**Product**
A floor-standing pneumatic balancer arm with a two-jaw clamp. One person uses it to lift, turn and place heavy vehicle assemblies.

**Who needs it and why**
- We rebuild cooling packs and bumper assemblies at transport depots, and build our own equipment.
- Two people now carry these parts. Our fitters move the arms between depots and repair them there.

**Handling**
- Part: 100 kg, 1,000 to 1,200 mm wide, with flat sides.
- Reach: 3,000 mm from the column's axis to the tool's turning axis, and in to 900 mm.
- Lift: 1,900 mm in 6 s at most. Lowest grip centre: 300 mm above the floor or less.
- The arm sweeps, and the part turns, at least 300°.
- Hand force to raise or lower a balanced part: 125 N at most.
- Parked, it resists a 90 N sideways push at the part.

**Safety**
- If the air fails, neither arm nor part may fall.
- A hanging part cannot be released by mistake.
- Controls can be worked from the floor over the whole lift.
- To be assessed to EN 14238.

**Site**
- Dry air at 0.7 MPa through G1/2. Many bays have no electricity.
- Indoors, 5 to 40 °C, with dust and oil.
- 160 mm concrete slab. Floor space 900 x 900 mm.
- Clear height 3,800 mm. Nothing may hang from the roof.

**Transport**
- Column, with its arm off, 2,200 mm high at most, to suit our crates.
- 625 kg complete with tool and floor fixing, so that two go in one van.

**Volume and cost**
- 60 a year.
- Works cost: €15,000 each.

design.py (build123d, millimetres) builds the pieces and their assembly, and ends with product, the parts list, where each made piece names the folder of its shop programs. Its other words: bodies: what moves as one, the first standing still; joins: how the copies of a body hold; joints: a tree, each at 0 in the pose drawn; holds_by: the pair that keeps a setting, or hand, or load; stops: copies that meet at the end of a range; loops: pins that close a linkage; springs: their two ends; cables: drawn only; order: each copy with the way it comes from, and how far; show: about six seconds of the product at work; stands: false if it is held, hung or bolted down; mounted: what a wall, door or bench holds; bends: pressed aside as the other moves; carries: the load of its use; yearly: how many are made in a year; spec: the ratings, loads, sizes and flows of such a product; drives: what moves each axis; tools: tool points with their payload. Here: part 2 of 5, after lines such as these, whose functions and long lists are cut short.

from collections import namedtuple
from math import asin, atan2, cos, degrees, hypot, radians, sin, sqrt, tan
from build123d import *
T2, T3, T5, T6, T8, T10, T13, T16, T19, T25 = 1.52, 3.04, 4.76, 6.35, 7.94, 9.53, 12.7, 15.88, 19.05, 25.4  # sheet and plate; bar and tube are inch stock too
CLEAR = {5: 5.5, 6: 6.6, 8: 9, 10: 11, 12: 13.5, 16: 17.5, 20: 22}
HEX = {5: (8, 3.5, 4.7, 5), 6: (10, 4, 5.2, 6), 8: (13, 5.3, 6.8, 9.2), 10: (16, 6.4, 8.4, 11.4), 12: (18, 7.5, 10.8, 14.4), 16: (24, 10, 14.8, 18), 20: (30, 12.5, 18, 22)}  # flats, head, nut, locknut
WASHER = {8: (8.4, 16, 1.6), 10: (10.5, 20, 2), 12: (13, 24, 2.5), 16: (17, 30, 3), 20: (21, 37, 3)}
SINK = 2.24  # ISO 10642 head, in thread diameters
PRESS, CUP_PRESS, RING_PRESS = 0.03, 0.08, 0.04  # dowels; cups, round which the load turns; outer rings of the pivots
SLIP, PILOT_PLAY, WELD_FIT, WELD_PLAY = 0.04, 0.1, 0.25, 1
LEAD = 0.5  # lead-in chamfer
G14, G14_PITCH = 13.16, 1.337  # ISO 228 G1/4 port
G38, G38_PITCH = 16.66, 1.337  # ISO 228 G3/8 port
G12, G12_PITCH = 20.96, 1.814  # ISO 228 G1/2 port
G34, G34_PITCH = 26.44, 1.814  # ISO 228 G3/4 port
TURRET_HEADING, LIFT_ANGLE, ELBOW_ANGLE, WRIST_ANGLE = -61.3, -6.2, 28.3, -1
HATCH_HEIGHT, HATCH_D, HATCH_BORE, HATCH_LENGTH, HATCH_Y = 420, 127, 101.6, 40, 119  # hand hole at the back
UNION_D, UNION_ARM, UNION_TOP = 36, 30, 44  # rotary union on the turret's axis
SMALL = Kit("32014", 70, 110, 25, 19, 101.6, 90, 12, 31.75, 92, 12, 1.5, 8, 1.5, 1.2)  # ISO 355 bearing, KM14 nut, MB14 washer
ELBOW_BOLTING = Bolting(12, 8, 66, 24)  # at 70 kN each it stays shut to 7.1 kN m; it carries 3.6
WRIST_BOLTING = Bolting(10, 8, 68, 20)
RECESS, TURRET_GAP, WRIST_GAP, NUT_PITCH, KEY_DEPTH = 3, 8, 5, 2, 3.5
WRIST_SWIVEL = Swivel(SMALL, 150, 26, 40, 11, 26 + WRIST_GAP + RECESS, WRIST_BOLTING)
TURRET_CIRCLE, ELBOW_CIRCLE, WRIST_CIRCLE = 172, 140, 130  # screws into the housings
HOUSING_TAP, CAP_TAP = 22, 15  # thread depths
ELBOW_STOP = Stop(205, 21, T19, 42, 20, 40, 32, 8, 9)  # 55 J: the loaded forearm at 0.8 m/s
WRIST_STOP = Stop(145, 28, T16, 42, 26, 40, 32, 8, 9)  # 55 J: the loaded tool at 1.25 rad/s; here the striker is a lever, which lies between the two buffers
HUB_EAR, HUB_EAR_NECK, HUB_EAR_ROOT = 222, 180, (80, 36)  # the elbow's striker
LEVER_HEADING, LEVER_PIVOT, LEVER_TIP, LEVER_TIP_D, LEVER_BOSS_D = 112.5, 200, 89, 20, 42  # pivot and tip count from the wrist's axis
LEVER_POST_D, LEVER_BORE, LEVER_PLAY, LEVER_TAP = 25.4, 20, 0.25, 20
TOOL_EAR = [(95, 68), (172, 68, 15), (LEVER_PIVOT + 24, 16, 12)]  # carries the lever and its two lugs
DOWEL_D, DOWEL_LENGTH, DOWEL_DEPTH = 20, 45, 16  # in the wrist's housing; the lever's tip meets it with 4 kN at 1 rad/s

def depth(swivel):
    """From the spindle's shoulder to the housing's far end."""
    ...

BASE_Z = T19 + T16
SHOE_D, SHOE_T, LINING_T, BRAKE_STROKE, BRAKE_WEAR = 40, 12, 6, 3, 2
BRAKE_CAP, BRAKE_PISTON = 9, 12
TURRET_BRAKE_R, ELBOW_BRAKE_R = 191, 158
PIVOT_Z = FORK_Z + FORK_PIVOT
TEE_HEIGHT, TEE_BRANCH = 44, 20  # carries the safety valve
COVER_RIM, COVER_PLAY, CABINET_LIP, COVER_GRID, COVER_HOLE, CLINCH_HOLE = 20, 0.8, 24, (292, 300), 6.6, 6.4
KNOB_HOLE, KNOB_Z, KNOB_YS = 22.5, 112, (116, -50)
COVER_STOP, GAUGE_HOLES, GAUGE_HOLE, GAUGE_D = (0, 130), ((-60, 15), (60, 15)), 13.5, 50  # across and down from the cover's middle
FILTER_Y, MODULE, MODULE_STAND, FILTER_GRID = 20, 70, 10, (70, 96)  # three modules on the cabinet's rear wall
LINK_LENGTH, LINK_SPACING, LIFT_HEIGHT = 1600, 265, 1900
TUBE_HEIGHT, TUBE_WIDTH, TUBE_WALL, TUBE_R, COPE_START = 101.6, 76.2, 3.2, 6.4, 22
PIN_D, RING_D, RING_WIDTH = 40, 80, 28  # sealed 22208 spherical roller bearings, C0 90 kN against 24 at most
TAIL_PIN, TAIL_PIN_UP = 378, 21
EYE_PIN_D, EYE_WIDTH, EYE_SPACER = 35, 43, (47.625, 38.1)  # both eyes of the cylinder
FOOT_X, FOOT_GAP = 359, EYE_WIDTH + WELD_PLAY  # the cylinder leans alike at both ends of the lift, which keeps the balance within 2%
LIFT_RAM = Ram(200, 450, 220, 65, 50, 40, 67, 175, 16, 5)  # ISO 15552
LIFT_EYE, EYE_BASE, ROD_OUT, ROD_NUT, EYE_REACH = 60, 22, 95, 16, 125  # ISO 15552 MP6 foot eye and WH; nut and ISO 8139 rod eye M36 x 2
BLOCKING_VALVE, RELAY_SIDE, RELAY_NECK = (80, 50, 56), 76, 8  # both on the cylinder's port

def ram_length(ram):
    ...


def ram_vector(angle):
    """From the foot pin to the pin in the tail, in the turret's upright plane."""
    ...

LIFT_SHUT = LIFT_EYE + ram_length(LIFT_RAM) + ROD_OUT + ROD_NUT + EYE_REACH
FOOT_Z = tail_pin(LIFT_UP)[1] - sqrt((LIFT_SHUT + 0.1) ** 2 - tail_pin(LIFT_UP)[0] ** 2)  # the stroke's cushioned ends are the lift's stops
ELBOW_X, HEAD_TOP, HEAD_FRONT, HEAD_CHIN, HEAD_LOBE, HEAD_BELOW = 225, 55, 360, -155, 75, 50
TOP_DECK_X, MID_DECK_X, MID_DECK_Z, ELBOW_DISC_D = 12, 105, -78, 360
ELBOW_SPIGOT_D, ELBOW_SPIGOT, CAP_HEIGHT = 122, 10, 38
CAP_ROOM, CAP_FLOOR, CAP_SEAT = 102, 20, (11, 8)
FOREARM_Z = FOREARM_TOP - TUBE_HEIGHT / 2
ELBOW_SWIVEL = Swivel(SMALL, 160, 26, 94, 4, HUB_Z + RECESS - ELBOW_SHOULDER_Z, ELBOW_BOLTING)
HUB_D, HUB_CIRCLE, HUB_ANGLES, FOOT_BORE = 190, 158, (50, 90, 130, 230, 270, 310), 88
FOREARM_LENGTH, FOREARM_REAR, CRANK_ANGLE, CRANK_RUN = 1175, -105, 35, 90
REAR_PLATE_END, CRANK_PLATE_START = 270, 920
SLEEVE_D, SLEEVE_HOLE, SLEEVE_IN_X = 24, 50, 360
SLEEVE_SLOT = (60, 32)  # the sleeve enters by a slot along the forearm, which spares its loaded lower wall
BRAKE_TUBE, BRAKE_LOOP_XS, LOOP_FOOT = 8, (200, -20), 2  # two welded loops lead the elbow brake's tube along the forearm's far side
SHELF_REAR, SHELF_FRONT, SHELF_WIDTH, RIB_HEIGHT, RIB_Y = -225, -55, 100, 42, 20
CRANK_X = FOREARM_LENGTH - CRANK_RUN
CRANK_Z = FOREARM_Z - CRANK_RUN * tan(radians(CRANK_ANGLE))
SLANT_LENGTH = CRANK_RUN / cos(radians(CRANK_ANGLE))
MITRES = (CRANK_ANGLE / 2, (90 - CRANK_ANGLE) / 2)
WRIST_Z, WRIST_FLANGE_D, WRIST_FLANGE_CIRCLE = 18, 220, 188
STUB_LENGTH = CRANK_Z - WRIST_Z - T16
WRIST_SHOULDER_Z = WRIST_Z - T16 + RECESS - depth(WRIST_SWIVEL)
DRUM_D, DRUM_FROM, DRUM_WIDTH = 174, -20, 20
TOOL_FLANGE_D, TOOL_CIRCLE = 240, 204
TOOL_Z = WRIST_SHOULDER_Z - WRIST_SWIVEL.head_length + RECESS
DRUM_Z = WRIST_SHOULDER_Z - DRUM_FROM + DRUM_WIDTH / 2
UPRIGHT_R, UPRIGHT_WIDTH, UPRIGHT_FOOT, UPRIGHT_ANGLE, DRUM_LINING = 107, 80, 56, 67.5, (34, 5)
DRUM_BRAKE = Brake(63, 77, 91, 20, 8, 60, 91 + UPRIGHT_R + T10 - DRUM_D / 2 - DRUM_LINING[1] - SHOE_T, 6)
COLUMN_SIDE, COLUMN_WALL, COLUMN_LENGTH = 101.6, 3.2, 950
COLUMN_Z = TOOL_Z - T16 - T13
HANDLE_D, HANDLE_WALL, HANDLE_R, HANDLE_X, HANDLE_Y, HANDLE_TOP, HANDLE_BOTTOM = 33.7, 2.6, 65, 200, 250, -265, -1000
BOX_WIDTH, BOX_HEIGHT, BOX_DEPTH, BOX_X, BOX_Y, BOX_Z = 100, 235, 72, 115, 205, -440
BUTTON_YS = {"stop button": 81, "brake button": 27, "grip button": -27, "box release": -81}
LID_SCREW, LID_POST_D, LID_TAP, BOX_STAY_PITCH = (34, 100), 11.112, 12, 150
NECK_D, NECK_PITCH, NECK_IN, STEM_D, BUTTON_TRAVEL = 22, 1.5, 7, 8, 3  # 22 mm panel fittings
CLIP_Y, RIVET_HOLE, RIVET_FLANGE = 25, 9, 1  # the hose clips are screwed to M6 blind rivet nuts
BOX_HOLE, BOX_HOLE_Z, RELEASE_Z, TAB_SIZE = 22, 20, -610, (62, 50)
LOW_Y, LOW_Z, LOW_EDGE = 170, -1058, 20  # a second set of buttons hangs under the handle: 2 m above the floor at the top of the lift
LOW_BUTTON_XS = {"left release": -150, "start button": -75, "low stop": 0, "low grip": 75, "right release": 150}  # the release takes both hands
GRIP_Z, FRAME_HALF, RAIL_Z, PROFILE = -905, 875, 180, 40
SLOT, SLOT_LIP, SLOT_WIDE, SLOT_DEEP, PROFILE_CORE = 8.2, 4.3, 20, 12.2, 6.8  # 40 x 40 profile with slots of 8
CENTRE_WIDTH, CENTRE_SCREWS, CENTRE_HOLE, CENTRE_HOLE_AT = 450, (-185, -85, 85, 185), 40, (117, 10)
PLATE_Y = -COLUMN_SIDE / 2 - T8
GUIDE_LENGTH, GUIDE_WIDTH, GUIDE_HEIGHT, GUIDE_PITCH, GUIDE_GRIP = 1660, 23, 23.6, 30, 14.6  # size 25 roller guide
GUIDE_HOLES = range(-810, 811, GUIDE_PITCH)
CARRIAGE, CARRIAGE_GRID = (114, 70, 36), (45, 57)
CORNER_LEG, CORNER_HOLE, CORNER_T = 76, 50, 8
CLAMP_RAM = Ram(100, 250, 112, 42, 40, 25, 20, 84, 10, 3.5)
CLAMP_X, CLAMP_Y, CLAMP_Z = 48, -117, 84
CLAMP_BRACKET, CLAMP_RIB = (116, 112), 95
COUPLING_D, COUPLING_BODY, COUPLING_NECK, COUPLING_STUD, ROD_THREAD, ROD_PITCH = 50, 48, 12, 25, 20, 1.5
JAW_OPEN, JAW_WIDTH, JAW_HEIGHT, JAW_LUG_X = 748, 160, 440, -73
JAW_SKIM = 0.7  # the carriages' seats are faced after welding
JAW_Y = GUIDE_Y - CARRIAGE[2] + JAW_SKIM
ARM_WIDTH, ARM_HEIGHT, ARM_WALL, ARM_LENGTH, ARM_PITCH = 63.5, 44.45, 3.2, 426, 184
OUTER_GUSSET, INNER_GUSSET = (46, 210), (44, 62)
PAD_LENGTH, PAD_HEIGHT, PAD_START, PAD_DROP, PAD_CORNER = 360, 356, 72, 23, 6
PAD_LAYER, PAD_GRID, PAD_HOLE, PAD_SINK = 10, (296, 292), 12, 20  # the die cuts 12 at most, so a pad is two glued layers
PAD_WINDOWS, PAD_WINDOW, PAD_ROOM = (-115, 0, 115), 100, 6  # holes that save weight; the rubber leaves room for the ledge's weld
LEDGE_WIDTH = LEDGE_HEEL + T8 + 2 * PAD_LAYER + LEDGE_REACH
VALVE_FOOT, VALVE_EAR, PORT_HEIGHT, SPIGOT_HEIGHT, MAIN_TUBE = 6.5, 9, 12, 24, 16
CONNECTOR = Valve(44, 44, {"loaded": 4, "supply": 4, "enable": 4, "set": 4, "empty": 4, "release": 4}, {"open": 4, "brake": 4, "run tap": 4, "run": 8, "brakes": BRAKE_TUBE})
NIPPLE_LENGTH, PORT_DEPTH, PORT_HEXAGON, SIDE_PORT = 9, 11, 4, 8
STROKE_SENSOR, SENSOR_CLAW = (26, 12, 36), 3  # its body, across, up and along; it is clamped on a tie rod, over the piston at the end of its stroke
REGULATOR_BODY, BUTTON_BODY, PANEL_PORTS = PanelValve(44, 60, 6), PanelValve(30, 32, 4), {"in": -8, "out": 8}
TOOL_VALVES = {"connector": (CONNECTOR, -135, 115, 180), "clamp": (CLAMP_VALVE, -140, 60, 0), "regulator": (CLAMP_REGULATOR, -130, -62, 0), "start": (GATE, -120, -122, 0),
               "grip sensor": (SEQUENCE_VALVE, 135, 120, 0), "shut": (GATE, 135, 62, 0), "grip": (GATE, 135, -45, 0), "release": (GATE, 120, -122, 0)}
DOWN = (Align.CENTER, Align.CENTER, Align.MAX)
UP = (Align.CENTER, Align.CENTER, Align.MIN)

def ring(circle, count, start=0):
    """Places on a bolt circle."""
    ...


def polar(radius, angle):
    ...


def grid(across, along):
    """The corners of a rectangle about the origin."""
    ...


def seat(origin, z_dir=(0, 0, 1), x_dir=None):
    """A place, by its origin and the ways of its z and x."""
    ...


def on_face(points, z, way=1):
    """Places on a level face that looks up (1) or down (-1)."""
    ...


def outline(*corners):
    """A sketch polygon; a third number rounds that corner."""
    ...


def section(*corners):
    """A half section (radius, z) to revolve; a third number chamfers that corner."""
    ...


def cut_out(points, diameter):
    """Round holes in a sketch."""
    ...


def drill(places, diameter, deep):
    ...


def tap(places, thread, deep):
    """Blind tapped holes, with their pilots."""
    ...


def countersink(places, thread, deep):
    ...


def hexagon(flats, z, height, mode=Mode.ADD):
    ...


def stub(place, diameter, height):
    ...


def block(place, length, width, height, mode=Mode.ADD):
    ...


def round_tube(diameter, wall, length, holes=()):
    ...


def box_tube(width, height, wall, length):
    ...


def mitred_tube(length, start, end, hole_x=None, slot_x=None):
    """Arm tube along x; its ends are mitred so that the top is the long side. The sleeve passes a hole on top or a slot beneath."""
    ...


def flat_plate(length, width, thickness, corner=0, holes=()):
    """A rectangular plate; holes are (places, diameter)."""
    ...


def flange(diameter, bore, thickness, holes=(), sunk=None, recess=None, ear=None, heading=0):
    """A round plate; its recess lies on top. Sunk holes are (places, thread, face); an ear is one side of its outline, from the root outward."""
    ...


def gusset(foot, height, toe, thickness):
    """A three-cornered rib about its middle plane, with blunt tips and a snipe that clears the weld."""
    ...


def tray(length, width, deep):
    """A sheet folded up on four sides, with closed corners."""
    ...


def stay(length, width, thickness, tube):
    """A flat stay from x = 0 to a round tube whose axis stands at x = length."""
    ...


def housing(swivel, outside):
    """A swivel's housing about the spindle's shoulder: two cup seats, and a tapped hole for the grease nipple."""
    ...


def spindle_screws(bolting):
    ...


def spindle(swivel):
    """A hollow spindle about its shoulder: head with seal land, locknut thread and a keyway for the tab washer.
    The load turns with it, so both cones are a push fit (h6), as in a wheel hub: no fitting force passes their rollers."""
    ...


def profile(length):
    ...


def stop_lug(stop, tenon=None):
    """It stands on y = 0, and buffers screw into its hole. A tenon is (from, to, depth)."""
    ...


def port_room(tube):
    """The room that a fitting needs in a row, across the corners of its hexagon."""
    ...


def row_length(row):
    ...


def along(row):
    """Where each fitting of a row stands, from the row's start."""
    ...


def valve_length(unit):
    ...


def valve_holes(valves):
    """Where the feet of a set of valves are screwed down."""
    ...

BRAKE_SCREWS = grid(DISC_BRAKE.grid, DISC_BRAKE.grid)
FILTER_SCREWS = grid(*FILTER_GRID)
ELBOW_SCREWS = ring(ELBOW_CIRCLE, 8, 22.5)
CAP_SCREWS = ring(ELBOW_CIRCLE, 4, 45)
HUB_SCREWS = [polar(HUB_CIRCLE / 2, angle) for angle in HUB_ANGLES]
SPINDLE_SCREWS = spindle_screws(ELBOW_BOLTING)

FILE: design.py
def make_elbow_spindle():
    return spindle(ELBOW_SWIVEL)


def make_elbow_cap():
    radius, pilot = ELBOW_SWIVEL.outside / 2, (SMALL.outside - PILOT_PLAY) / 2
    with BuildPart() as cap:
        with BuildSketch(Plane.XZ):
            section((0, -CAP_HEIGHT), (radius, -CAP_HEIGHT, 2), (radius, 0, 1.5), (pilot, 0), (pilot, RECESS, LEAD), (CAP_ROOM / 2, RECESS, LEAD), (CAP_ROOM / 2, -CAP_FLOOR), (0, -CAP_FLOOR))
        revolve(axis=Axis.Z)
        drill(on_face(CAP_SCREWS, 0), CLEAR[6], CAP_HEIGHT)
        drill(on_face(CAP_SCREWS, -CAP_HEIGHT, -1), *CAP_SEAT)
    return cap.part


def make_elbow_disc():
    return flange(ELBOW_DISC_D, SMALL.head + 8, T10, sunk=(ELBOW_SCREWS, 10, 1))


def make_elbow_hub():
    """Its ear lies under the forearm and meets the elbow's buffers."""
    half, holes = ELBOW_STOP.striker / 2, [(HUB_SCREWS, 10), (SPINDLE_SCREWS, CLEAR[ELBOW_BOLTING.thread])]
    return flange(HUB_D, SMALL.hollow, T19, holes, recess=SMALL.head + PILOT_PLAY, ear=[HUB_EAR_ROOT, (HUB_EAR_NECK, half, 30), (HUB_EAR, half, 4)])


# ================================================================ forearm and wrist
WRIST_BOLTS = ring(WRIST_FLANGE_CIRCLE, 8, 22.5)
WRIST_SCREWS, WRIST_HOUSING_SCREWS = ring(WRIST_CIRCLE, 8), ring(WRIST_CIRCLE, 8, 22.5)
TOOL_BOLTS, TOOL_SCREWS = ring(TOOL_CIRCLE, 8), spindle_screws(WRIST_BOLTING)
LEVER_AT, DOWEL_SEAT = polar(LEVER_PIVOT, LEVER_HEADING), seat((-WRIST_SWIVEL.outside / 2, 0, WRIST_SHOULDER_Z - TOOL_Z - WRIST_STOP.z), (-1, 0, 0))
LEVER_SEAT = T16 + WRIST_STOP.z - T25 / 2  # from the flange's underside to the post's shoulder
LEVER_POST_LENGTH = LEVER_SEAT + T25 + LEVER_PLAY
SHELF_SCREWS = [(x - ELBOW_BRAKE_R, y) for x, y in BRAKE_SCREWS]
UPRIGHT_SCREWS = grid(DRUM_BRAKE.grid, DRUM_BRAKE.grid)


def make_forearm_foot():
    """The heads of the hub's screws stand in its bore."""
    return flange(HUB_D, FOOT_BORE, T13, [(HUB_SCREWS, CLEAR[10])])


def make_forearm_tube():
    return mitred_tube(CRANK_X - FOREARM_REAR, 0, MITRES[0], slot_x=SLEEVE_IN_X - FOREARM_REAR)


def make_crank_slant():
    return mitred_tube(SLANT_LENGTH, *MITRES, hole_x=SLANT_LENGTH / 2)


def make_crank_stub():
    return mitred_tube(STUB_LENGTH, MITRES[1], 0)


def make_rear_side_plate():
    return flat_plate(REAR_PLATE_END - FOREARM_REAR, TUBE_HEIGHT - TUBE_R, T6, 3)


def make_crank_side_plate():
    half, foot = (TUBE_HEIGHT - TUBE_R) / 2, WRIST_Z + T16
    first, second = (half * tan(radians(angle)) for angle in MITRES)
    with BuildPart() as plate:
        with BuildSketch():
            outline((CRANK_PLATE_START, FOREARM_Z - half, 3), (CRANK_X - first, FOREARM_Z - half, 30), (FOREARM_LENGTH - half, CRANK_Z - second, 20), (FOREARM_LENGTH - half, foot),
                    (FOREARM_LENGTH + half, foot), (FOREARM_LENGTH + half, CRANK_Z + second, 10), (CRANK_X + first, FOREARM_Z + half, 10), (CRANK_PLATE_START, FOREARM_Z + half, 3))
        extrude(amount=T6 / 2, both=True)
    return plate.part


def make_forearm_cap():
    return flat_plate(TUBE_HEIGHT, TUBE_WIDTH, T5, TUBE_R)


def make_brake_shelf():
    with BuildPart() as shelf:
        with BuildSketch():
            neck = TUBE_WIDTH / 2 - TUBE_R - 2
            outline((SHELF_REAR, -SHELF_WIDTH / 2, 12), (FOREARM_REAR, -SHELF_WIDTH / 2, 12), (SHELF_FRONT, -neck), (SHELF_FRONT, neck), (FOREARM_REAR, SHELF_WIDTH / 2, 12), (SHELF_REAR, SHELF_WIDTH / 2, 12))
            cut_out(SHELF_SCREWS, CLEAR[8])
        extrude(amount=T10)
    return shelf.part


def make_shelf_rib():
    front = SHELF_FRONT + 25
    with BuildPart() as rib:
        with BuildSketch():
            outline((SHELF_REAR + 8, 0), (SHELF_FRONT, 0), (SHELF_FRONT, -T10), (front, -T10), (front, RIB_HEIGHT, 4), (SHELF_REAR + 60, RIB_HEIGHT, 10), (SHELF_REAR + 8, 8))
        extrude(amount=T6 / 2, both=True)
    return rib.part


def make_forearm_flange():
    return flange(WRIST_FLANGE_D, SMALL.hollow, T16, [(WRIST_BOLTS, CLEAR[10])])


def make_wrist_flange():
    return flange(WRIST_FLANGE_D, SMALL.shoulder, T16, [(WRIST_BOLTS, CLEAR[10])], sunk=(WRIST_SCREWS, 8, -1), recess=WRIST_SWIVEL.outside + PILOT_PLAY)


def make_wrist_housing():
    """Its collar is the drum of the wrist brake."""
    radius, bottom, low = WRIST_SWIVEL.outside / 2, -depth(WRIST_SWIVEL), DRUM_FROM - DRUM_WIDTH
    with BuildPart() as body:
        add(housing(WRIST_SWIVEL, [(radius, bottom, 1), (radius, low), (DRUM_D / 2, low, LEAD), (DRUM_D / 2, DRUM_FROM, LEAD), (radius, DRUM_FROM), (radius, WRIST_SWIVEL.mouth, 1)]))
        tap(on_face(WRIST_HOUSING_SCREWS, bottom, -1), 8, HOUSING_TAP)
        drill([DOWEL_SEAT], DOWEL_D - PRESS, DOWEL_DEPTH)
    return body.part


def make_wrist_spindle():
    return spindle(WRIST_SWIVEL)


def make_tool_flange():
    holes = [(TOOL_BOLTS, CLEAR[10]), ([LEVER_AT], LEVER_POST_D + WELD_FIT)]
    return flange(TOOL_FLANGE_D, SMALL.hollow, T16, holes, sunk=(TOOL_SCREWS, WRIST_BOLTING.thread, -1), recess=SMALL.head + PILOT_PLAY, ear=TOOL_EAR, heading=LEVER_HEADING)


def make_wrist_lug():
    return stop_lug(WRIST_STOP)


def make_lever_post():
    foot, journal = LEVER_POST_D / 2, (LEVER_BORE - LEVER_PLAY) / 2
    with BuildPart() as post:
        with BuildSketch(Plane.XZ):
            section((0, 0), (foot, 0, 2), (foot, LEVER_SEAT), (journal, LEVER_SEAT), (journal, LEVER_POST_LENGTH, LEAD), (0, LEVER_POST_LENGTH))
        revolve(axis=Axis.Z)
        tap(on_face([(0, 0)], LEVER_POST_LENGTH), 12, LEVER_TAP)
    return post.part


def make_stop_lever():
    """The origin is its pivot. Its tip travels twice as far as a buffer gives, so the blow on the dowel is halved."""
    tip, flat = LEVER_TIP - LEVER_PIVOT, WRIST_STOP.radius - WRIST_STOP.d / 2 - LEVER_PIVOT
    side = [(0, WRIST_STOP.striker / 2), (flat, WRIST_STOP.striker / 2), (tip + LEVER_TIP_D / 2, LEVER_TIP_D / 2), (tip, LEVER_TIP_D / 2)]
    with BuildPart() as lever:
        with BuildSketch():
            outline(*side, *[(x, -y) for x, y in side[::-1]])
            Circle(LEVER_BOSS_D / 2)
            with Locations((tip, 0)):
                Circle(LEVER_TIP_D / 2)
            Circle(LEVER_BORE / 2, mode=Mode.SUBTRACT)
        extrude(amount=T25)
    return lever.part


def make_brake_upright():
    """The origin is the brake's axis. Shoe and lining pass the middle hole, so the brake comes off from outside."""
    half, foot = UPRIGHT_WIDTH / 2, TOOL_Z - DRUM_Z
    with BuildPart() as plate:
        with BuildSketch():
            outline((-UPRIGHT_FOOT / 2, foot), (UPRIGHT_FOOT / 2, foot), (half, -half, 10), (half, half, 8), (-half, half, 8), (-half, -half, 10))
            Circle(SHOE_D / 2 + 1.5, mode=Mode.SUBTRACT)
            cut_out(UPRIGHT_SCREWS, DRUM_BRAKE.screw)
        extrude(amount=T10)
    return plate.part


# ================================================================ drop column, handle and valve box
CENTRE_HOLES = [(x, side * RAIL_Z) for side in (1, -1) for x in CENTRE_SCREWS]
LID_SCREWS = [(side * LID_SCREW[0], side * LID_SCREW[1]) for side in (-1, 1)]
HANDLE_PATH = [(HANDLE_X, -COLUMN_SIDE / 2, HANDLE_BOTTOM), (HANDLE_X, HANDLE_Y, HANDLE_BOTTOM), (HANDLE_X, HANDLE_Y, HANDLE_TOP),
               (-HANDLE_X, HANDLE_Y, HANDLE_TOP), (-HANDLE_X, HANDLE_Y, HANDLE_BOTTOM), (-HANDLE_X, -COLUMN_SIDE / 2, HANDLE_BOTTOM)]
COLUMN_CLIP_Z = (-330, -600)


def make_column_flange():
    return flange(TOOL_FLANGE_D, SMALL.hollow, T13, [(TOOL_BOLTS, CLEAR[10])])


def make_drop_column():
    with BuildPart() as column:
        add(box_tube(COLUMN_SIDE, COLUMN_SIDE, COLUMN_WALL, COLUMN_LENGTH))
        drill([seat((-COLUMN_SIDE / 2, CLIP_Y, z - COLUMN_Z + COLUMN_LENGTH), (-1, 0, 0)) for z in COLUMN_CLIP_Z], RIVET_HOLE, COLUMN_WALL)
    return column.part


def make_column_cap():
    return flat_plate(COLUMN_SIDE - COLUMN_WALL, COLUMN_SIDE - COLUMN_WALL, T3, 5, [([(0, 0)], 8)])


def make_handle():
    with BuildPart() as handle:
        with BuildLine() as path:
            FilletPolyline(*HANDLE_PATH, radius=HANDLE_R)
        with BuildSketch(Plane(HANDLE_PATH[0], z_dir=(0, 1, 0))):
            Circle(HANDLE_D / 2)
            Circle(HANDLE_D / 2 - HANDLE_WALL, mode=Mode.SUBTRACT)
        sweep(path=path.wire())
    return handle.part


def make_handle_stay():
    return stay(HANDLE_Y - COLUMN_SIDE / 2, 44, T10, HANDLE_D)


def make_box_stay():
    return stay(HANDLE_X - BOX_X - BOX_WIDTH / 2, 40, T3, HANDLE_D)


def make_valve_box():
    with BuildPart() as box:
        add(tray(BOX_WIDTH, BOX_HEIGHT, BOX_DEPTH))
        drill([seat((0, side * BOX_HEIGHT / 2, BOX_HOLE_Z), (0, side, 0)) for side in (-1, 1)], BOX_HOLE, T2)
    return box.part


def make_box_lid():
    return flat_plate(BOX_WIDTH, BOX_HEIGHT, T3, 3, [([(0, y) for y in BUTTON_YS.values()], KNOB_HOLE), (LID_SCREWS, CLEAR[5])])


def make_lid_post():
    length = BOX_DEPTH - T2
    with BuildPart() as post:
        with BuildSketch(Plane.XZ):
            section((0, 0), (LID_POST_D / 2, 0, LEAD), (LID_POST_D / 2, length, LEAD), (0, length))
        revolve(axis=Axis.Z)
        tap(on_face([(0, 0)], length), 5, LID_TAP)
    return post.part


def make_release_tab():
    return flat_plate(*TAB_SIZE, T3, 3, [([(6, 0)], KNOB_HOLE)])


def make_button_panel():
    """Coped to the handle's two lowest bars; the buttons stand on y = 0."""
    top = HANDLE_BOTTOM - LOW_Z
    with BuildPart() as panel:
        with BuildSketch():
            outline((-HANDLE_X, top), (-HANDLE_X, -LOW_EDGE, 15), (HANDLE_X, -LOW_EDGE, 15), (HANDLE_X, top))
            cut_out([(side * HANDLE_X, top) for side in (-1, 1)], HANDLE_D)
            cut_out([(x, 0) for x in LOW_BUTTON_XS.values()], KNOB_HOLE)
        extrude(amount=T5)
    return panel.part


# ================================================================ gripper
CLAMP_SCREWS = grid(CLAMP_RAM.grid, CLAMP_RAM.grid)
CARRIAGE_SCREWS = [(x, side * RAIL_Z + y) for side in (1, -1) for x, y in grid(*CARRIAGE_GRID)]
PAD_SCREWS = grid(*PAD_GRID)
JAW_SEAT = JAW_HEIGHT - 2 * RAIL_Z
ARM_ZS = [side * ARM_PITCH / 2 - PAD_DROP for side in (-1, 1)]
HOSE_HOLES = {side: (side * CENTRE_HOLE_AT[0], side * CENTRE_HOLE_AT[1]) for side in (-1, 1)}


def make_centre_plate():
    return flat_plate(CENTRE_WIDTH, 2 * RAIL_Z + PROFILE, T8, 6, [(CENTRE_HOLES, CLEAR[8]), (HOSE_HOLES.values(), CENTRE_HOLE), (valve_holes(TOOL_VALVES), 5)])


def make_clamp_bracket():
    """The origin is the cylinder's axis; x points away from the centre plate."""
    foot, (length, width) = CLAMP_Y - PLATE_Y, CLAMP_BRACKET
    with BuildPart() as plate:
        with BuildSketch():
            outline((foot, -width / 2), (foot + length, -width / 2, 8), (foot + length, width / 2, 8), (foot, width / 2))
            cut_out(CLAMP_SCREWS, CLEAR[10])
        extrude(amount=T13 / 2, both=True)
    return plate.part


def make_clamp_rib():
    return gusset(CLAMP_RIB, CLAMP_RIB, 10, T10)


def make_rail():
    return profile(2 * (FRAME_HALF - PROFILE))


def make_end_post():
    return profile(2 * RAIL_Z + PROFILE)


def make_jaw_plate():
    with BuildPart() as plate:
        with BuildSketch():
            RectangleRounded(JAW_WIDTH, JAW_HEIGHT, 6)
            cut_out([(0, z) for z in ARM_ZS], 14)  # vents the arms
        extrude(amount=T13)
        for z in (-RAIL_Z, RAIL_Z):
            block((0, z, 0), JAW_WIDTH, JAW_SEAT, JAW_SKIM, Mode.SUBTRACT)
        countersink(on_face(CARRIAGE_SCREWS, T13), 8, T13)
    return plate.part


def make_jaw_lug():
    """The origin is the rod's axis; the hole is tapped M20 x 1.5."""
    with BuildPart() as lug:
        with BuildSketch():
            outline((JAW_Y - CLAMP_Y, -32), (26, -26, 12), (26, 26, 12), (JAW_Y - CLAMP_Y, 32))
            Circle(ROD_THREAD / 2, mode=Mode.SUBTRACT)
        extrude(amount=T25 / 2, both=True)
    return lug.part


def make_jaw_arm():
    return box_tube(ARM_WIDTH, ARM_HEIGHT, ARM_WALL, ARM_LENGTH)


def make_arm_cap():
    return flat_plate(ARM_WIDTH - ARM_WALL, ARM_HEIGHT - ARM_WALL, T3, 5)


def make_outer_gusset():
    return gusset(*OUTER_GUSSET, 7, T6)


def make_inner_gusset():
    return gusset(*INNER_GUSSET, 7, T6)


def make_pad_plate():
    return flat_plate(PAD_LENGTH, PAD_HEIGHT, T8, PAD_CORNER, [(PAD_SCREWS, 8), ([(x, 0) for x in PAD_WINDOWS], PAD_WINDOW)])


def make_ledge():
    """It lies under the pad plate's lower edge and catches a part that slips."""
    return flat_plate(LEDGE_WIDTH, PAD_LENGTH - 2 * PAD_CORNER, T6, 5)


def make_pad_backing():
    return flat_plate(PAD_LENGTH, PAD_HEIGHT - 2 * PAD_ROOM, PAD_LAYER, PAD_CORNER, [(PAD_SCREWS, PAD_HOLE)])


def make_pad():
    """The face layer's wide holes sink the screw heads, which bear on steel sleeves in the backing."""
    return flat_plate(PAD_LENGTH, PAD_HEIGHT - 2 * PAD_ROOM, PAD_LAYER, PAD_CORNER, [(PAD_SCREWS, PAD_SINK)])


# ================================================================ bought parts
def shank(thread, length, top=0):
    with BuildSketch(Plane.XZ) as sketch:
        section((0, -length), (thread / 2, -length, 0.6), (thread / 2, top), (0, top))
    revolve(sketch.sketch, Axis.Z)


def make_cap_screw(thread, length):
    head, key = {5: (8.5, 4), 6: (10, 5), 8: (13, 6), 10: (16, 8), 12: (18, 10), 16: (24, 14)}[thread]
    with BuildPart() as screw:
        with BuildSketch(Plane.XZ):
            section((0, 0), (head / 2, 0), (head / 2, thread, thread / 12), (0, thread))
        revolve(axis=Axis.Z)
        shank(thread, length)
        hexagon(key, 0.45 * thread, thread, Mode.SUBTRACT)
    return screw.part


def make_sunk_screw(thread, length):
    head = SINK * thread
    with BuildPart() as screw:
        Cone(thread / 2, head / 2, (head - thread) / 2, align=DOWN)
        shank(thread, length)
        hexagon({8: 5, 10: 6, 12: 8}[thread], -0.44 * thread, thread, Mode.SUBTRACT)
    return screw.part


def make_button_screw(thread, length):
    head, key = {5: (9.5, 3), 6: (10.5, 4), 8: (14, 5)}[thread]
    height = 0.55 * thread
    with BuildPart() as screw:
        with BuildSketch(Plane.XZ):
            section((0, 0), (head / 2, 0), (head / 2, 0.15 * height), (0.45 * head, 0.4 * height), (0.65 * key, height), (0, height))
        revolve(axis=Axis.Z)
        shank(thread, length)
        hexagon(key, 0.4 * height, height, Mode.SUBTRACT)
    return screw.part


def make_set_screw(thread, length):
    with BuildPart() as screw:
        shank(thread, length)
        hexagon(thread / 2, -0.49 * thread, thread, Mode.SUBTRACT)
    return screw.part


def make_bolt(thread, length):
    with BuildPart() as bolt:
        hexagon(HEX[thread][0], 0, HEX[thread][1])
        shank(thread, length)
    return bolt.part


def make_nut(thread, flats, height, collar=0):
    with BuildPart() as nut:
        hexagon(flats, 0, height)
        if collar:
            stub((0, 0, 0), 0.94 * flats, collar)
        drill(on_face([(0, 0)], max(height, collar)), thread, max(height, collar))
    return nut.part


def make_stop_nut(thread):
    flats, _, height, collar = HEX[thread]
    return make_nut(thread, flats, height, collar)


def make_washer(thread):
    bore, outside, thickness = WASHER[thread]
    return flange(outside, bore, thickness)


def make_anchor():
    """Nut, washer and stud down to the floor; the 80 mm in the concrete are left off"""
    with BuildPart() as anchor:
        stub((0, 0, 0), WASHER[16][1], WASHER[16][2])
        hexagon(HEX[16][0], WASHER[16][2], HEX[16][2])
        shank(16, T19, 25)
    return anchor.part


def make_dowel(diameter):
    with BuildPart() as dowel:
        with BuildSketch(Plane.XZ):
            section((0, 0), (diameter / 2, 0, diameter / 10), (diameter / 2, DOWEL_LENGTH, diameter / 10), (0, DOWEL_LENGTH))
        revolve(axis=Axis.Z)
    return dowel.part


def make_buffer(stop):
    """A domed rubber buffer on a steel foot with a stud."""
    radius = stop.d / 2
    with BuildPart() as buffer:
        with BuildSketch(Plane.XZ):
            Rectangle(radius, stop.height - radius, align=Align.MIN)
            with Locations((0, stop.height - radius)):
                Circle(radius)
            Rectangle(radius, stop.height, align=Align.MIN, mode=Mode.INTERSECT)
        revolve(axis=Axis.Z)
        shank(stop.thread, stop.stud)
    return buffer.part


def make_disc_lining():
    with BuildPart() as lining:
        stub((0, 0, 0), SHOE_D - 1, LINING_T)
    return lining.part


def make_drum_lining():
    width, thin = DRUM_LINING
    with BuildPart() as lining:
        with BuildSketch():
            Rectangle(2 * thin, width, align=(Align.MIN, Align.CENTER))
            cut_out([(thin + DRUM_D / 2, 0)], DRUM_D)
        extrude(amount=DRUM_WIDTH / 2 - LEAD, both=True)
    return lining.part


def make_clinch_nut():
    with BuildPart() as nut:
        with BuildSketch(Plane.XZ):
            section((2.5, -0.9), (CLINCH_HOLE / 2, -0.9), (CLINCH_HOLE / 2, 0), (4.35, 0), (4.35, 2), (2.5, 2))
        revolve(axis=Axis.Z)
    return nut.part


def make_rivet_nut():
    # In the wall it is upset to a bulge behind; here it keeps its straight shank
    with BuildPart() as nut:
        with BuildSketch(Plane.XZ):
            section((3, -14), (RIVET_HOLE / 2, -14, LEAD), (RIVET_HOLE / 2, 0), (6.5, 0), (6.5, RIVET_FLANGE), (3.4, RIVET_FLANGE), (3.4, -5), (3, -5))
        revolve(axis=Axis.Z)
    return nut.part


def make_grease_nipple():
    with BuildPart() as nipple:
        with BuildSketch(Plane.XZ):
            section((0, -5.5), (3, -5.5, 0.5), (3, 3), (2.2, 4), (2.2, 6), (3.25, 7), (2.2, 10), (0, 10))
        revolve(axis=Axis.Z)
        hexagon(7, 0, 3)
    return nipple.part


def raceway(kit, z):
    """The radius of a tapered bearing's outer raceway, z from the cup's back face."""
    return kit.shoulder / 2 - 3.5 + z * 0.27


def make_cup(kit):
    with BuildPart() as cup:
        with BuildSketch(Plane.XZ):
            section((raceway(kit, 0), 0), (kit.outside / 2, 0, 1), (kit.outside / 2, kit.cup), (raceway(kit, kit.cup), kit.cup))
        revolve(axis=Axis.Z)
    return cup.part


def make_cone(kit):
    # Inner ring, rollers and cage are one solid
    bore, rib = kit.bore / 2, kit.head / 2 - 1
    with BuildPart() as cone:
        with BuildSketch(Plane.XZ):
            section((bore, 0, 1), (bore + 6, 0), (raceway(kit, 2) - 0.02, 2), (raceway(kit, kit.cup) - 0.02, kit.cup), (rib, kit.width - 3), (rib, kit.width), (bore, kit.width, kit.corner))
        revolve(axis=Axis.Z)
    return cone.part


def make_lip_seal(kit):
    lip, rim = kit.head / 2, kit.outside / 2
    with BuildPart() as seal:
        with BuildSketch(Plane.XZ):
            section((rim, -kit.seal), (rim, 0, 0.5), (lip + 1, 0), (lip + 1, -3), (lip, 3 - kit.seal), (lip + 3, 1 - kit.seal), (lip + 3.5, -2.5), (rim - 2.5, -2.5), (rim - 2.5, -kit.seal))
        revolve(axis=Axis.Z)
    return seal.part


def make_locknut(kit):
    with BuildPart() as nut:
        with BuildSketch(Plane.XZ):
            section((kit.bore / 2, 0), (kit.nut_d / 2, 0, 3), (kit.nut_d / 2, kit.nut_h), (kit.bore / 2, kit.nut_h))
        revolve(axis=Axis.Z)
        with PolarLocations(kit.nut_d / 2, 4, 90):
            Box(8, kit.key, kit.nut_h, align=UP, mode=Mode.SUBTRACT)
    return nut.part


def make_tab_washer(kit):
    # One outer tab is bent into a slot of the nut; here all lie flat
    with BuildPart() as washer:
        with BuildSketch():
            Circle(kit.nut_d / 2 - 3.5)
            with PolarLocations(kit.nut_d / 2 - 2, 13):
                Rectangle(8, kit.key - 1)
            Circle(kit.bore / 2 + 0.2, mode=Mode.SUBTRACT)
            with Locations((kit.bore / 2, 0)):
                Rectangle(2 * KEY_DEPTH - 1, kit.key - 0.4)
        extrude(amount=kit.tab)
    return washer.part


def make_pivot_ring(outer):
    # One ring of a sealed 22208; rollers and seals are one solid with the outer ring
    part, middle = 25.5, RING_WIDTH / 2
    track = [(part, middle - 10), (part - 1.7, middle - 8), (part - 1.7, middle + 8), (part, middle + 10)]
    with BuildPart() as race:
        with BuildSketch(Plane.XZ):
            if outer:
                section((RING_D / 2, 0, 1), (RING_D / 2, RING_WIDTH, 1), (34.5, RING_WIDTH), (34.5, RING_WIDTH - 0.6), (part + 0.02, RING_WIDTH - 0.6),
                        *[(r + 0.02, z) for r, z in track[::-1]], (part + 0.02, 0.6), (34.5, 0.6), (34.5, 0))
            else:
                section((PIN_D / 2, 0, 1), (part, 0), *track, (part, RING_WIDTH), (PIN_D / 2, RING_WIDTH, 1))
        revolve(axis=Axis.Z)
    return race.part


def ram_ports(ram):
    """The rear and the front port, on the caps' +y faces; their x points to the rear."""
    return [seat((0, ram.side / 2, z), (0, 1, 0), (0, 0, -1)) for z in (ram.cap / 2, ram_length(ram) - ram.cap / 2)]


def ram_caps(ram):
    """Both end caps with their passages, and the four tie rods; the rear face lies on z = 0."""
    length = ram_length(ram)
    with BuildPart() as caps:
        with BuildSketch(Plane.XY, Plane.XY.offset(length - ram.cap)):
            RectangleRounded(ram.side, ram.side, ram.side / 8)
        extrude(amount=ram.cap)
        with Locations(*grid(ram.grid, ram.grid)):
            Cylinder(ram.tie / 2, length, align=UP)
        stub((0, 0, length), 1.8 * ram.rod, ram.nose)
        drill(ram_ports(ram), ram.cap / 5, ram.side / 5)
        for face, way in ((ram.cap, 1), (length - ram.cap, -1)):
            drill(on_face([(0, 0.33 * ram.side)], face, way), ram.cap / 5, ram.cap / 2)
        drill(on_face([(0, 0)], length + ram.nose), ram.rod + 0.06, ram.nose + ram.cap)
    return caps.part


def ram_barrel(ram):
    with BuildPart() as barrel:
        with BuildSketch(Plane.XY.offset(ram.cap)):
            Circle(ram.bore / 2 + ram.wall)
            Circle(ram.bore / 2, mode=Mode.SUBTRACT)
        extrude(amount=ram.stroke + ram.piston)
    return barrel.part


def ram_piston(ram, end):
    """Piston with two seals and a wear band, and its rod up to z = end, fully drawn in."""
    land, low, step = ram.bore / 2 - 0.03, ram.cap, ram.piston / 7
    rim = [(land - drop, low + step * (k + j)) for k in range(7) for drop in [(k + 1) % 2] for j in (0, 1)]
    with BuildPart() as piston:
        with BuildSketch(Plane.XZ):
            section((0, low), *rim, (ram.rod / 2, low + ram.piston), (ram.rod / 2, end), (0, end))
        revolve(axis=Axis.Z)
    return piston.part


BLOCKING = seat((0, LIFT_RAM.side / 2 + 6, ram_length(LIFT_RAM) - LIFT_RAM.cap / 2), (0, 1, 0), (-1, 0, 0))
BLOCKING_INLET = BLOCKING * Pos(0, 0, BLOCKING_VALVE[2])
BLOCKING_PILOT = BLOCKING * seat((0, BLOCKING_VALVE[1] / 2 + PORT_HEIGHT, BLOCKING_VALVE[2] / 2), (0, 1, 0))
PISTON_SIDE = [BLOCKING * seat((side * BLOCKING_VALVE[0] / 2, 0, BLOCKING_VALVE[2] / 2), (side, 0, 0), (0, 1, 0)) for side in (-1, 1)]  # G1/4, for the load sensor and the lowering valve

def make_lift_caps():
    """With the foot eye, the tie-rod nuts, the blocking valve at the working port and a silencer at the other."""
    ram, length = LIFT_RAM, ram_length(LIFT_RAM)
    with BuildPart() as caps:
        add(ram_caps(ram))
        for port in ram_ports(ram):
            stub(port, 30, PORT_HEIGHT)
        with BuildSketch():
            RectangleRounded(ram.side, ram.side, ram.side / 8)
        extrude(amount=-EYE_BASE)
        with BuildSketch(Plane.XZ):
            with Locations((0, -LIFT_EYE)):
                Circle(47)
                Rectangle(94, LIFT_EYE, align=(Align.CENTER, Align.MIN))
                Circle(EYE_PIN_D / 2, mode=Mode.SUBTRACT)
        extrude(amount=EYE_WIDTH / 2, both=True)
        with BuildSketch(Plane.XY.offset(length)):
            with Locations(*grid(ram.grid, ram.grid)):
                RegularPolygon(12, 6, major_radius=False)
        extrude(amount=14)
        block(BLOCKING, *BLOCKING_VALVE)
        drill([BLOCKING_INLET], G34, 18)
        drill(PISTON_SIDE, G14, PORT_DEPTH)
        stub(BLOCKING_PILOT * Pos(0, 0, -PORT_HEIGHT), port_room(4) - 5, PORT_HEIGHT)
        stub(seat((0, ram.side / 2 + PORT_HEIGHT, ram.cap / 2), (0, 1, 0)), 36, 50)
    return caps.part


def make_lift_rod():
    """With its nut and its ISO 8139 rod eye."""
    eye = LIFT_SHUT - LIFT_EYE
    with BuildPart() as rod:
        add(ram_piston(LIFT_RAM, eye - EYE_REACH))
        hexagon(55, eye - EYE_REACH - ROD_NUT, ROD_NUT)
        stub((0, 0, eye - EYE_REACH), 54, 60)
        with BuildSketch(Plane.XZ):
            with Locations((0, eye)):
                Circle(40)
                Rectangle(46, EYE_REACH - 60, align=(Align.CENTER, Align.MAX))
                Circle(EYE_PIN_D / 2, mode=Mode.SUBTRACT)
        extrude(amount=EYE_WIDTH / 2, both=True)
    return rod.part


RELAY_PORTS = {"in": (seat((0, RELAY_SIDE / 2 + PORT_HEIGHT, RELAY_NECK + RELAY_SIDE / 2), (0, 1, 0)), MAIN_TUBE), "pilot": (Pos(0, 0, RELAY_NECK + RELAY_SIDE + PORT_HEIGHT), 6)}


def make_relay():
    """Its outlet nipple screws into the blocking valve, so that no tube lies between it and the piston."""
    with BuildPart() as relay:
        stub((0, 0, -14), G34, 14)
        hexagon(32, 0, RELAY_NECK)
        with BuildSketch(Plane.XY.offset(RELAY_NECK)):
            RectangleRounded(RELAY_SIDE, RELAY_SIDE, 12)
        extrude(amount=RELAY_SIDE)
        for port, tube in RELAY_PORTS.values():
            stub(port * Pos(0, 0, -PORT_HEIGHT), port_room(tube) - 5, PORT_HEIGHT)
    return relay.part


def make_clamp_caps():
    with BuildPart() as caps:
        add(ram_caps(CLAMP_RAM))
        drill(ram_ports(CLAMP_RAM), G38, PORT_DEPTH)
        drill(on_face(CLAMP_SCREWS, 0, -1), 10, 22)
    return caps.part


ROD_END = JAW_OPEN + JAW_LUG_X - COUPLING_NECK - COUPLING_BODY + CLAMP_X - CLAMP_RAM.stroke  # the coupling's face, drawn in


def make_clamp_rod():
    with BuildPart() as rod:
        add(ram_piston(CLAMP_RAM, ROD_END - 12))
        stub((0, 0, ROD_END - 12), ROD_THREAD, 34)
    return rod.part


COUPLING_END = COUPLING_BODY + COUPLING_NECK + COUPLING_STUD


def make_coupling():
    # Its stud floats in the body; here both are one solid
    with BuildPart() as coupling:
        with BuildSketch(Plane.XZ):
            section((ROD_THREAD / 2, 0), (16, 0), (16, 8), (COUPLING_D / 2, 14), (COUPLING_D / 2, COUPLING_BODY, 4), (14, COUPLING_BODY), (14, COUPLING_BODY + COUPLING_NECK),
                    (ROD_THREAD / 2, COUPLING_BODY + COUPLING_NECK), (ROD_THREAD / 2, COUPLING_END, 1), (0, COUPLING_END), (0, 25), (ROD_THREAD / 2, 25))
        revolve(axis=Axis.Z)
    return coupling.part


def brake_piston_z(brake):
    """From the rear face to the piston's back, with the brake applied."""
    return brake.length - BRAKE_CAP - BRAKE_WEAR - BRAKE_PISTON


def make_brake_body(brake, through=False):
    """The rear face lies on z = 0 and the rod points down; it has tapped holes in the rear face, or holes right through."""
    with BuildPart() as body:
        with BuildSketch():
            RectangleRounded(brake.side, brake.side, brake.side / 8)
            with PolarLocations(brake.side / 2, 4):
                with Locations((0, -brake.side / 6), (0, brake.side / 6)):
                    Circle(2.5, mode=Mode.SUBTRACT)
        extrude(amount=-brake.length)
        stub(seat((0, brake.side / 2 - 1, BRAKE_CAP - brake.length), (0, 1, 0)), 12, PORT_HEIGHT + 1)
        drill(on_face([(0, 0)], -BRAKE_CAP), brake.bore, brake.length - 2 * BRAKE_CAP)
        drill(on_face([(0, 0)], -brake.length, -1), brake.rod + 0.06, BRAKE_CAP)
        drill(on_face(grid(brake.grid, brake.grid), 0), *((CLEAR[brake.screw], brake.length) if through else (brake.screw, 2 * brake.screw)))
    return body.part


def make_brake_plunger(brake):
    # The brakes have two pistons in tandem; here they are one
    back, land = -brake_piston_z(brake), brake.bore / 2 - 0.03
    with BuildPart() as plunger:
        with BuildSketch(Plane.XZ):
            section((0, -BRAKE_CAP - BRAKE_STROKE), (brake.rod / 2, -BRAKE_CAP - BRAKE_STROKE), (brake.rod / 2, back), (land, back), (land, back - BRAKE_PISTON), (brake.rod / 2, back - BRAKE_PISTON),
                    (brake.rod / 2, -brake.reach), (6, -brake.reach), (6, 1 - SHOE_T - brake.reach, 0.6), (0, 1 - SHOE_T - brake.reach))
        revolve(axis=Axis.Z)
    return plunger.part


def make_brake_spring(brake):
    return round_tube(0.75 * brake.bore, brake.wire, brake_piston_z(brake) - BRAKE_CAP)


def make_guide():
    holes = on_face([(x, 0) for x in GUIDE_HOLES], GUIDE_HEIGHT)
    with BuildPart() as guide:
        with BuildSketch(Plane.YZ):
            outline(*guide_corners(0))
        extrude(amount=GUIDE_LENGTH / 2, both=True)
        drill(holes, 7, GUIDE_HEIGHT)
        drill(holes, 11, GUIDE_HEIGHT - GUIDE_GRIP)
    return guide.part


def guide_corners(play):
    half = GUIDE_WIDTH / 2 + play
    side = [(half, 0), (half, 7), (half - 3, 10), (half - 3, 13), (half, 16), (half, GUIDE_HEIGHT + play)]
    return side + [(-y, z) for y, z in side[::-1]]


def make_carriage():
    length, width, height = CARRIAGE
    with BuildPart() as carriage:
        block((0, 0, 5.5), length, 48, height - 6.5)
        block((0, 0, height - 14), length - 26, width, 14)
        with BuildSketch(Plane.YZ) as way:
            outline(*guide_corners(0.02))
        extrude(way.sketch, length, both=True, mode=Mode.SUBTRACT)
        drill(on_face(grid(*CARRIAGE_GRID), height), 8, 14)
    return carriage.part


def make_slot_nut(thread):
    """The profile's face is z = 0."""
    with BuildPart() as nut:
        block((0, 0, -SLOT_LIP), 20, SLOT - 0.2, SLOT_LIP - 0.5)
        block((0, 0, -SLOT_LIP - 5.5), 20, 13, 5.5)
        drill(on_face([(0, 0)], 0), thread, 12)
    return nut.part


def make_corner_bracket():
    with BuildPart() as bracket:
        with BuildSketch():
            outline((0, 0), (CORNER_LEG, 0), (CORNER_LEG, CORNER_T), (CORNER_T, CORNER_LEG), (0, CORNER_LEG))
        extrude(amount=PROFILE / 2 - 1, both=True)
        with Locations((CORNER_T, CORNER_T)):
            Box(CORNER_LEG, CORNER_LEG, PROFILE - 10, align=(Align.MIN, Align.MIN, Align.CENTER), mode=Mode.SUBTRACT)
        drill([seat((CORNER_HOLE, CORNER_T, 0), (0, 1, 0)), seat((CORNER_T, CORNER_HOLE, 0), (1, 0, 0))], CLEAR[8], CORNER_T)
    return bracket.part


def make_profile_cap():
    with BuildPart() as cap:
        with BuildSketch():
            RectangleRounded(PROFILE, PROFILE, 4)
        extrude(amount=4)
        stub((0, 0, -10), PROFILE_CORE + 0.04, 10)
    return cap.part


def valve_ports(unit):
    """The mouth of each fitting, and the size of its tube."""
    rows = [(unit.ports, -unit.width / 4), (unit.second, unit.width / 4)] if unit.second else [(unit.ports, 0)]
    return {name: (Pos(x - row_length(row) / 2, y, unit.height + PORT_HEIGHT), row[name]) for row, y in rows for name, x in along(row).items()}


def make_valve(unit):
    """A valve body on a foot with two holes, with push-in fittings on top; it vents through silencers in its body."""
    length = valve_length(unit)
    with BuildPart() as valve:
        with BuildSketch():
            RectangleRounded(length + 4 * VALVE_EAR, 18, 5)
            cut_out([(side * (length / 2 + VALVE_EAR), 0) for side in (-1, 1)], CLEAR[5])
        extrude(amount=VALVE_FOOT)
        with BuildSketch():
            RectangleRounded(length, unit.width, unit.width / 6)
        extrude(amount=unit.height)
        for port, tube in valve_ports(unit).values():
            stub(port * Pos(0, 0, -PORT_HEIGHT), port_room(tube) - 5, PORT_HEIGHT)
    return valve.part


def side_ports(unit):
    return {name: (seat((unit.d / 2 + SIDE_PORT, 0, PORT_HEXAGON + z), (1, 0, 0)), unit.ports[name]) for name, z in along(unit.ports).items()}


def make_port_valve(unit):
    """It seats on z = 0; its body swivels on the nipple, with a row of push-in fittings along one side."""
    top = PORT_HEXAGON + row_length(unit.ports)
    with BuildPart() as valve:
        stub((0, 0, -NIPPLE_LENGTH), unit.thread, NIPPLE_LENGTH)
        hexagon(22, 0, PORT_HEXAGON)
        stub((0, 0, PORT_HEXAGON), unit.d, top - PORT_HEXAGON)
        for port, tube in side_ports(unit).values():
            stub(port * Pos(0, 0, -SIDE_PORT - unit.d / 2), port_room(tube) - 5, SIDE_PORT + unit.d / 2)
        if unit.knob:
            stub((0, 0, top), unit.d / 2, unit.knob)
    return valve.part


SENSOR_MIDDLE = (CLAMP_RAM.tie / 2 + SENSOR_CLAW - STROKE_SENSOR[0] / 2, (CLAMP_RAM.side - CLAMP_RAM.grid + STROKE_SENSOR[1]) / 2)
SENSOR_PORTS = {name: (seat((*SENSOR_MIDDLE, way * (STROKE_SENSOR[2] / 2 + SIDE_PORT)), (0, 0, way)), 4) for name, way in (("rear", -1), ("front", 1))}


def make_stroke_sensor():
    """The origin is the tie rod's axis. The piston's magnet opens it; its claw has a clamping screw, which is left off"""
    across, up, length = STROKE_SENSOR
    with BuildPart() as sensor:
        with BuildSketch():
            with Locations(SENSOR_MIDDLE):
                Rectangle(across, up)
            Rectangle(CLAMP_RAM.tie + 2 * SENSOR_CLAW, SENSOR_MIDDLE[1], align=(Align.CENTER, Align.MIN))
            Circle(CLAMP_RAM.tie / 2, mode=Mode.SUBTRACT)
        extrude(amount=length / 2, both=True)
        for port, _ in SENSOR_PORTS.values():
            stub(port * Pos(0, 0, -SIDE_PORT), 9, SIDE_PORT)
    return sensor.part


SPIGOT = seat((0, CONNECTOR.width / 2 + PORT_HEIGHT, SPIGOT_HEIGHT), (0, 1, 0))


def make_connector():
    """The sleeve's ten tubes come in at its spigot."""
    with BuildPart() as unit:
        add(make_valve(CONNECTOR))
        stub(SPIGOT * Pos(0, 0, -PORT_HEIGHT), SLEEVE_D + 6, PORT_HEIGHT)
    return unit.part


MODULE_Z = MODULE_STAND + MODULE / 2
FILTER_PORTS = {name: seat((side * (1.5 * MODULE + 16), -34, MODULE_Z), (0, -1, 0)) for name, side in (("in", -1), ("out", 1))}


def make_filter():
    """Lock-out valve, filter-regulator and mist separator on two wall brackets: knobs above, bowls and drains below, an elbow at each end."""
    with BuildPart() as unit:
        block((0, 0, MODULE_STAND), 3 * MODULE, MODULE, MODULE)
        for x in (-FILTER_GRID[0] / 2, FILTER_GRID[0] / 2):
            block((x, 0, 0), 14, FILTER_GRID[1] + 2 * VALVE_EAR, VALVE_FOOT)
            block((x, 0, 0), 14, MODULE + 6, MODULE_STAND + MODULE + 3)
        drill(on_face(FILTER_SCREWS, VALVE_FOOT), CLEAR[5], VALVE_FOOT)
        for x, height in ((-MODULE, 30), (0, 62)):
            stub(seat((x, MODULE / 2, MODULE_Z), (0, 1, 0)), 44, height)
        for x in (0, MODULE):
            for diameter, length in ((50, 85), (12, 100)):
                stub(seat((x, -MODULE / 2, MODULE_Z), (0, -1, 0)), diameter, length)
        stub((0, 0, MODULE_STAND + MODULE), 42, 20)
        stub(seat((-1.5 * MODULE - 16, 0, MODULE_Z), (1, 0, 0)), 24, 3 * MODULE + 32)
        for port in FILTER_PORTS.values():
            stub(port * Pos(0, 0, -48), 28, 48)
    return unit.part


def make_gauge():
    """The panel's front face is z = 0. Dial, ticks and hand are one solid with the case, and the glass is left off"""
    with BuildPart() as gauge:
        stub((0, 0, -T2 - 10), G14, T2 + 10)
        hexagon(17, 0, 6)
        stub((0, 0, 6), GAUGE_D, 24)
        drill(on_face([(0, 0)], 30), GAUGE_D - 5, 4)
        for angle in range(-45, 226, 27):
            block(Rot(0, 0, angle) * Pos(GAUGE_D / 2 - 6, 0, 25.7), 5, 0.8, 0.3, Mode.SUBTRACT)
        block(Rot(0, 0, 60) * Pos(6, 0, 26), 20, 1.5, 1.5)
    return gauge.part


GAUGE_SOCKET = 26


def make_gauge_socket():
    """It screws on the gauge from behind and clamps the panel."""
    with BuildPart() as socket:
        hexagon(19, 0, 16)
        stub((0, 0, 0), 14, GAUGE_SOCKET)
        drill(on_face([(0, 0)], 0, -1), G14, 13)
    return socket.part


def make_union():
    # The stem on top turns with the tube; here it is one solid with the housing
    with BuildPart() as union:
        stub((0, 0, -UNION_D / 2), UNION_D, UNION_D + 4)
        stub((0, 0, 0), MAIN_TUBE + 8, UNION_TOP)
        stub(seat((0, 0, 0), (0, 1, 0)), 27, UNION_ARM)
        stub(seat((0, UNION_ARM, 0), (0, 1, 0)), G12, 11)
        drill([seat((0, UNION_ARM + 11, 0), (0, 1, 0))], 12, UNION_ARM + 11)
        drill(on_face([(0, 0)], UNION_TOP), 12, UNION_TOP + 7)
    return union.part


def panel_valve(side, length, tube):
    """A valve body behind a panel at z = 0, with its two fittings at the back."""
    with BuildPart() as valve:
        with BuildSketch():
            RectangleRounded(side, side, 4)
        extrude(amount=-length)
        for y in PANEL_PORTS.values():
            stub((0, y, -length - 6), tube + 5, 6)
    return valve.part


def make_balance_regulator():
    with BuildPart() as regulator:
        add(panel_valve(*REGULATOR_BODY))
        stub((0, 0, 0), NECK_D, 11)
    return regulator.part


def make_regulator_knob():
    """It screws on the regulator's neck and clamps the panel."""
    neck = NECK_D / 2
    with BuildPart() as knob:
        with BuildSketch(Plane.XZ):
            section((neck, 0), (14.5, 0), (14.5, 10), (10, 10), (10, 13), (neck, 14), (neck, 24, 2), (0, 24), (0, 9.8), (neck, 9.8))
        revolve(axis=Axis.Z)
    return knob.part


def make_button_valve():
    """It screws on the bezel's neck from behind; the button's stem works its poppet."""
    with BuildPart() as valve:
        add(panel_valve(*BUTTON_BODY))
        drill(on_face([(0, 0)], 0), NECK_D, NECK_IN + 3)
        drill(on_face([(0, 0)], 0), STEM_D + 0.06, NECK_IN + 2 * BUTTON_TRAVEL + 4)
    return valve.part


def make_bezel():
    """The panel's front face is z = 0."""
    stem, end = STEM_D / 2 + 0.03, -T3 - NECK_IN
    with BuildPart() as bezel:
        with BuildSketch(Plane.XZ):
            section((stem, end), (NECK_D / 2, end, LEAD), (NECK_D / 2, 0), (14.5, 0), (14.5, 9, 1), (10.6, 9), (10.6, 2), (stem, 2),
                    (stem, -2), (7, -2), (7, -4 - BUTTON_TRAVEL), (stem, -4 - BUTTON_TRAVEL))
        revolve(axis=Axis.Z)
    return bezel.part


def make_button(mushroom=False):
    """Cap and stem; the collar inside the bezel ends its travel both ways."""
    stem, end = STEM_D / 2, -T3 - NECK_IN - BUTTON_TRAVEL - 2
    cap = [(10.5, 14), (20, 15), (20, 26, 4), (0, 26)] if mushroom else [(10.5, 12, 1), (0, 12)]
    with BuildPart() as button:
        with BuildSketch(Plane.XZ):
            section((0, end), (stem, end), (stem, -4), (6.5, -4), (6.5, -2), (stem, -2), (stem, 6), (10.5, 6), *cap)
        revolve(axis=Axis.Z)
    return button.part


def make_grommet(hole, wall):
    with BuildPart() as grommet:
        with BuildSketch(Plane.XZ):
            lip, half = hole / 2 + 1.5, wall / 2
            section((hole / 2 - 3, -half - 3), (lip, -half - 3, 1), (lip, -half), (hole / 2, -half), (hole / 2, half), (lip, half), (lip, half + 3, 1), (hole / 2 - 3, half + 3))
        revolve(axis=Axis.Z)
    return grommet.part


def make_slot_grommet():
    (length, width), half = SLEEVE_SLOT, TUBE_WALL / 2
    with BuildPart() as grommet:
        with BuildSketch():
            SlotOverall(length, width)
        extrude(amount=half, both=True)
        with BuildSketch(Plane.XY.offset(half), Plane.XY.offset(-half - 3)):
            SlotOverall(length + 3, width + 3)
        extrude(amount=3)
        with BuildSketch():
            SlotOverall(length - 6, width - 6)
        extrude(amount=half + 3, both=True, mode=Mode.SUBTRACT)
    return grommet.part


def make_fitting(thread, length, flats, height):
    """A straight fitting or drain valve; it seats on z = 0."""
    with BuildPart() as fitting:
        hexagon(flats, 0, 8)
        stub((0, 0, 0), 0.8 * flats, height)
        stub((0, 0, -length), thread, length)
        drill(on_face([(0, 0)], height), 0.57 * thread, height + length)
    return fitting.part


TEE_PORT = seat((-TEE_BRANCH, 0, TEE_BRANCH), (-1, 0, 0))


def make_tank_tee():
    with BuildPart() as tee:
        add(make_fitting(G38, 9, 22, TEE_HEIGHT))
        stub(TEE_PORT * Pos(0, 0, -TEE_BRANCH + 5), 18, TEE_BRANCH - 5)
        drill([TEE_PORT], G14, 11)
        drill([TEE_PORT], G14 / 2.5, TEE_BRANCH)
    return tee.part


def make_safety_valve():
    with BuildPart() as valve:
        hexagon(17, 0, 8)
        stub((0, 0, 0), 14, 34)
        stub((0, 0, 34), 9, 6)
        stub((0, 0, -9), G14, 9)
    return valve.part


CLIP_OFFSET, CLIP_HEIGHT = 25, 17


def make_hose_clip():
    """A P-clip; the origin is its screw, and the sleeve runs along x."""
    with BuildPart() as clip:
        with BuildSketch(Plane.YZ):
            with Locations((-8, 0)):
                Rectangle(CLIP_OFFSET + 8, 4, align=Align.MIN)
            with Locations((CLIP_OFFSET, CLIP_HEIGHT)):
                Circle(SLEEVE_D / 2 + 3.5)
                Circle(SLEEVE_D / 2 + 1, mode=Mode.SUBTRACT)
        extrude(amount=8, both=True)
        drill(on_face([(0, 0)], 4), CLEAR[6], 4)
    return clip.part


def loop_height(tube):
    return LOOP_FOOT + tube / 2 + 0.5


def make_loop(tube, width):
    """A band round a tube that runs along x, on a flat foot."""
    with BuildPart() as loop:
        with BuildSketch(Plane.YZ):
            Rectangle(tube + 14, LOOP_FOOT, align=(Align.CENTER, Align.MIN))
            with Locations((0, loop_height(tube))):
                Circle(tube / 2 + 2)
                Circle(tube / 2 + 0.5, mode=Mode.SUBTRACT)
        extrude(amount=width / 2, both=True)
    return loop.part


# ================================================================ where each copy stands, and on which body
SIDE, FLIP = Rot(90, 0, 0), Rot(180, 0, 0)  # a flat piece on edge, facing -y; a piece upside down
BOTH = (-1, 1)
TURRET = Rot(0, 0, TURRET_HEADING)
UPPER = TURRET * Pos(0, 0, PIVOT_Z) * Rot(0, -LIFT_ANGLE, 0)
LOWER = Pos(0, 0, -LINK_SPACING) * UPPER
HEAD = UPPER * Pos(LINK_LENGTH, 0, 0) * Rot(0, LIFT_ANGLE, 0)
ELBOW = HEAD * Pos(ELBOW_X, 0, 0)
FOREARM = ELBOW * Rot(0, 0, ELBOW_ANGLE)
WRIST = FOREARM * Pos(FOREARM_LENGTH, 0, 0)
TOOL = WRIST * Rot(0, 0, WRIST_ANGLE)
GRIP = TOOL * Pos(0, 0, GRIP_Z)
FOOT = TURRET * Pos(-FOOT_X, 0, FOOT_Z)
TAIL = UPPER * Pos(-TAIL_PIN, 0, TAIL_PIN_UP)
RAM = FOOT * Rot(0, degrees(atan2(*ram_vector(LIFT_ANGLE))), 0) * Pos(0, 0, LIFT_EYE)
RELAY = RAM * BLOCKING_INLET
UNION = Pos(0, 0, BASE_Z + HATCH_HEIGHT)
INLET, HATCH = (UNION * seat((0, y, 0), (0, 1, 0), (1, 0, 0)) for y in (UNION_ARM, HATCH_Y))
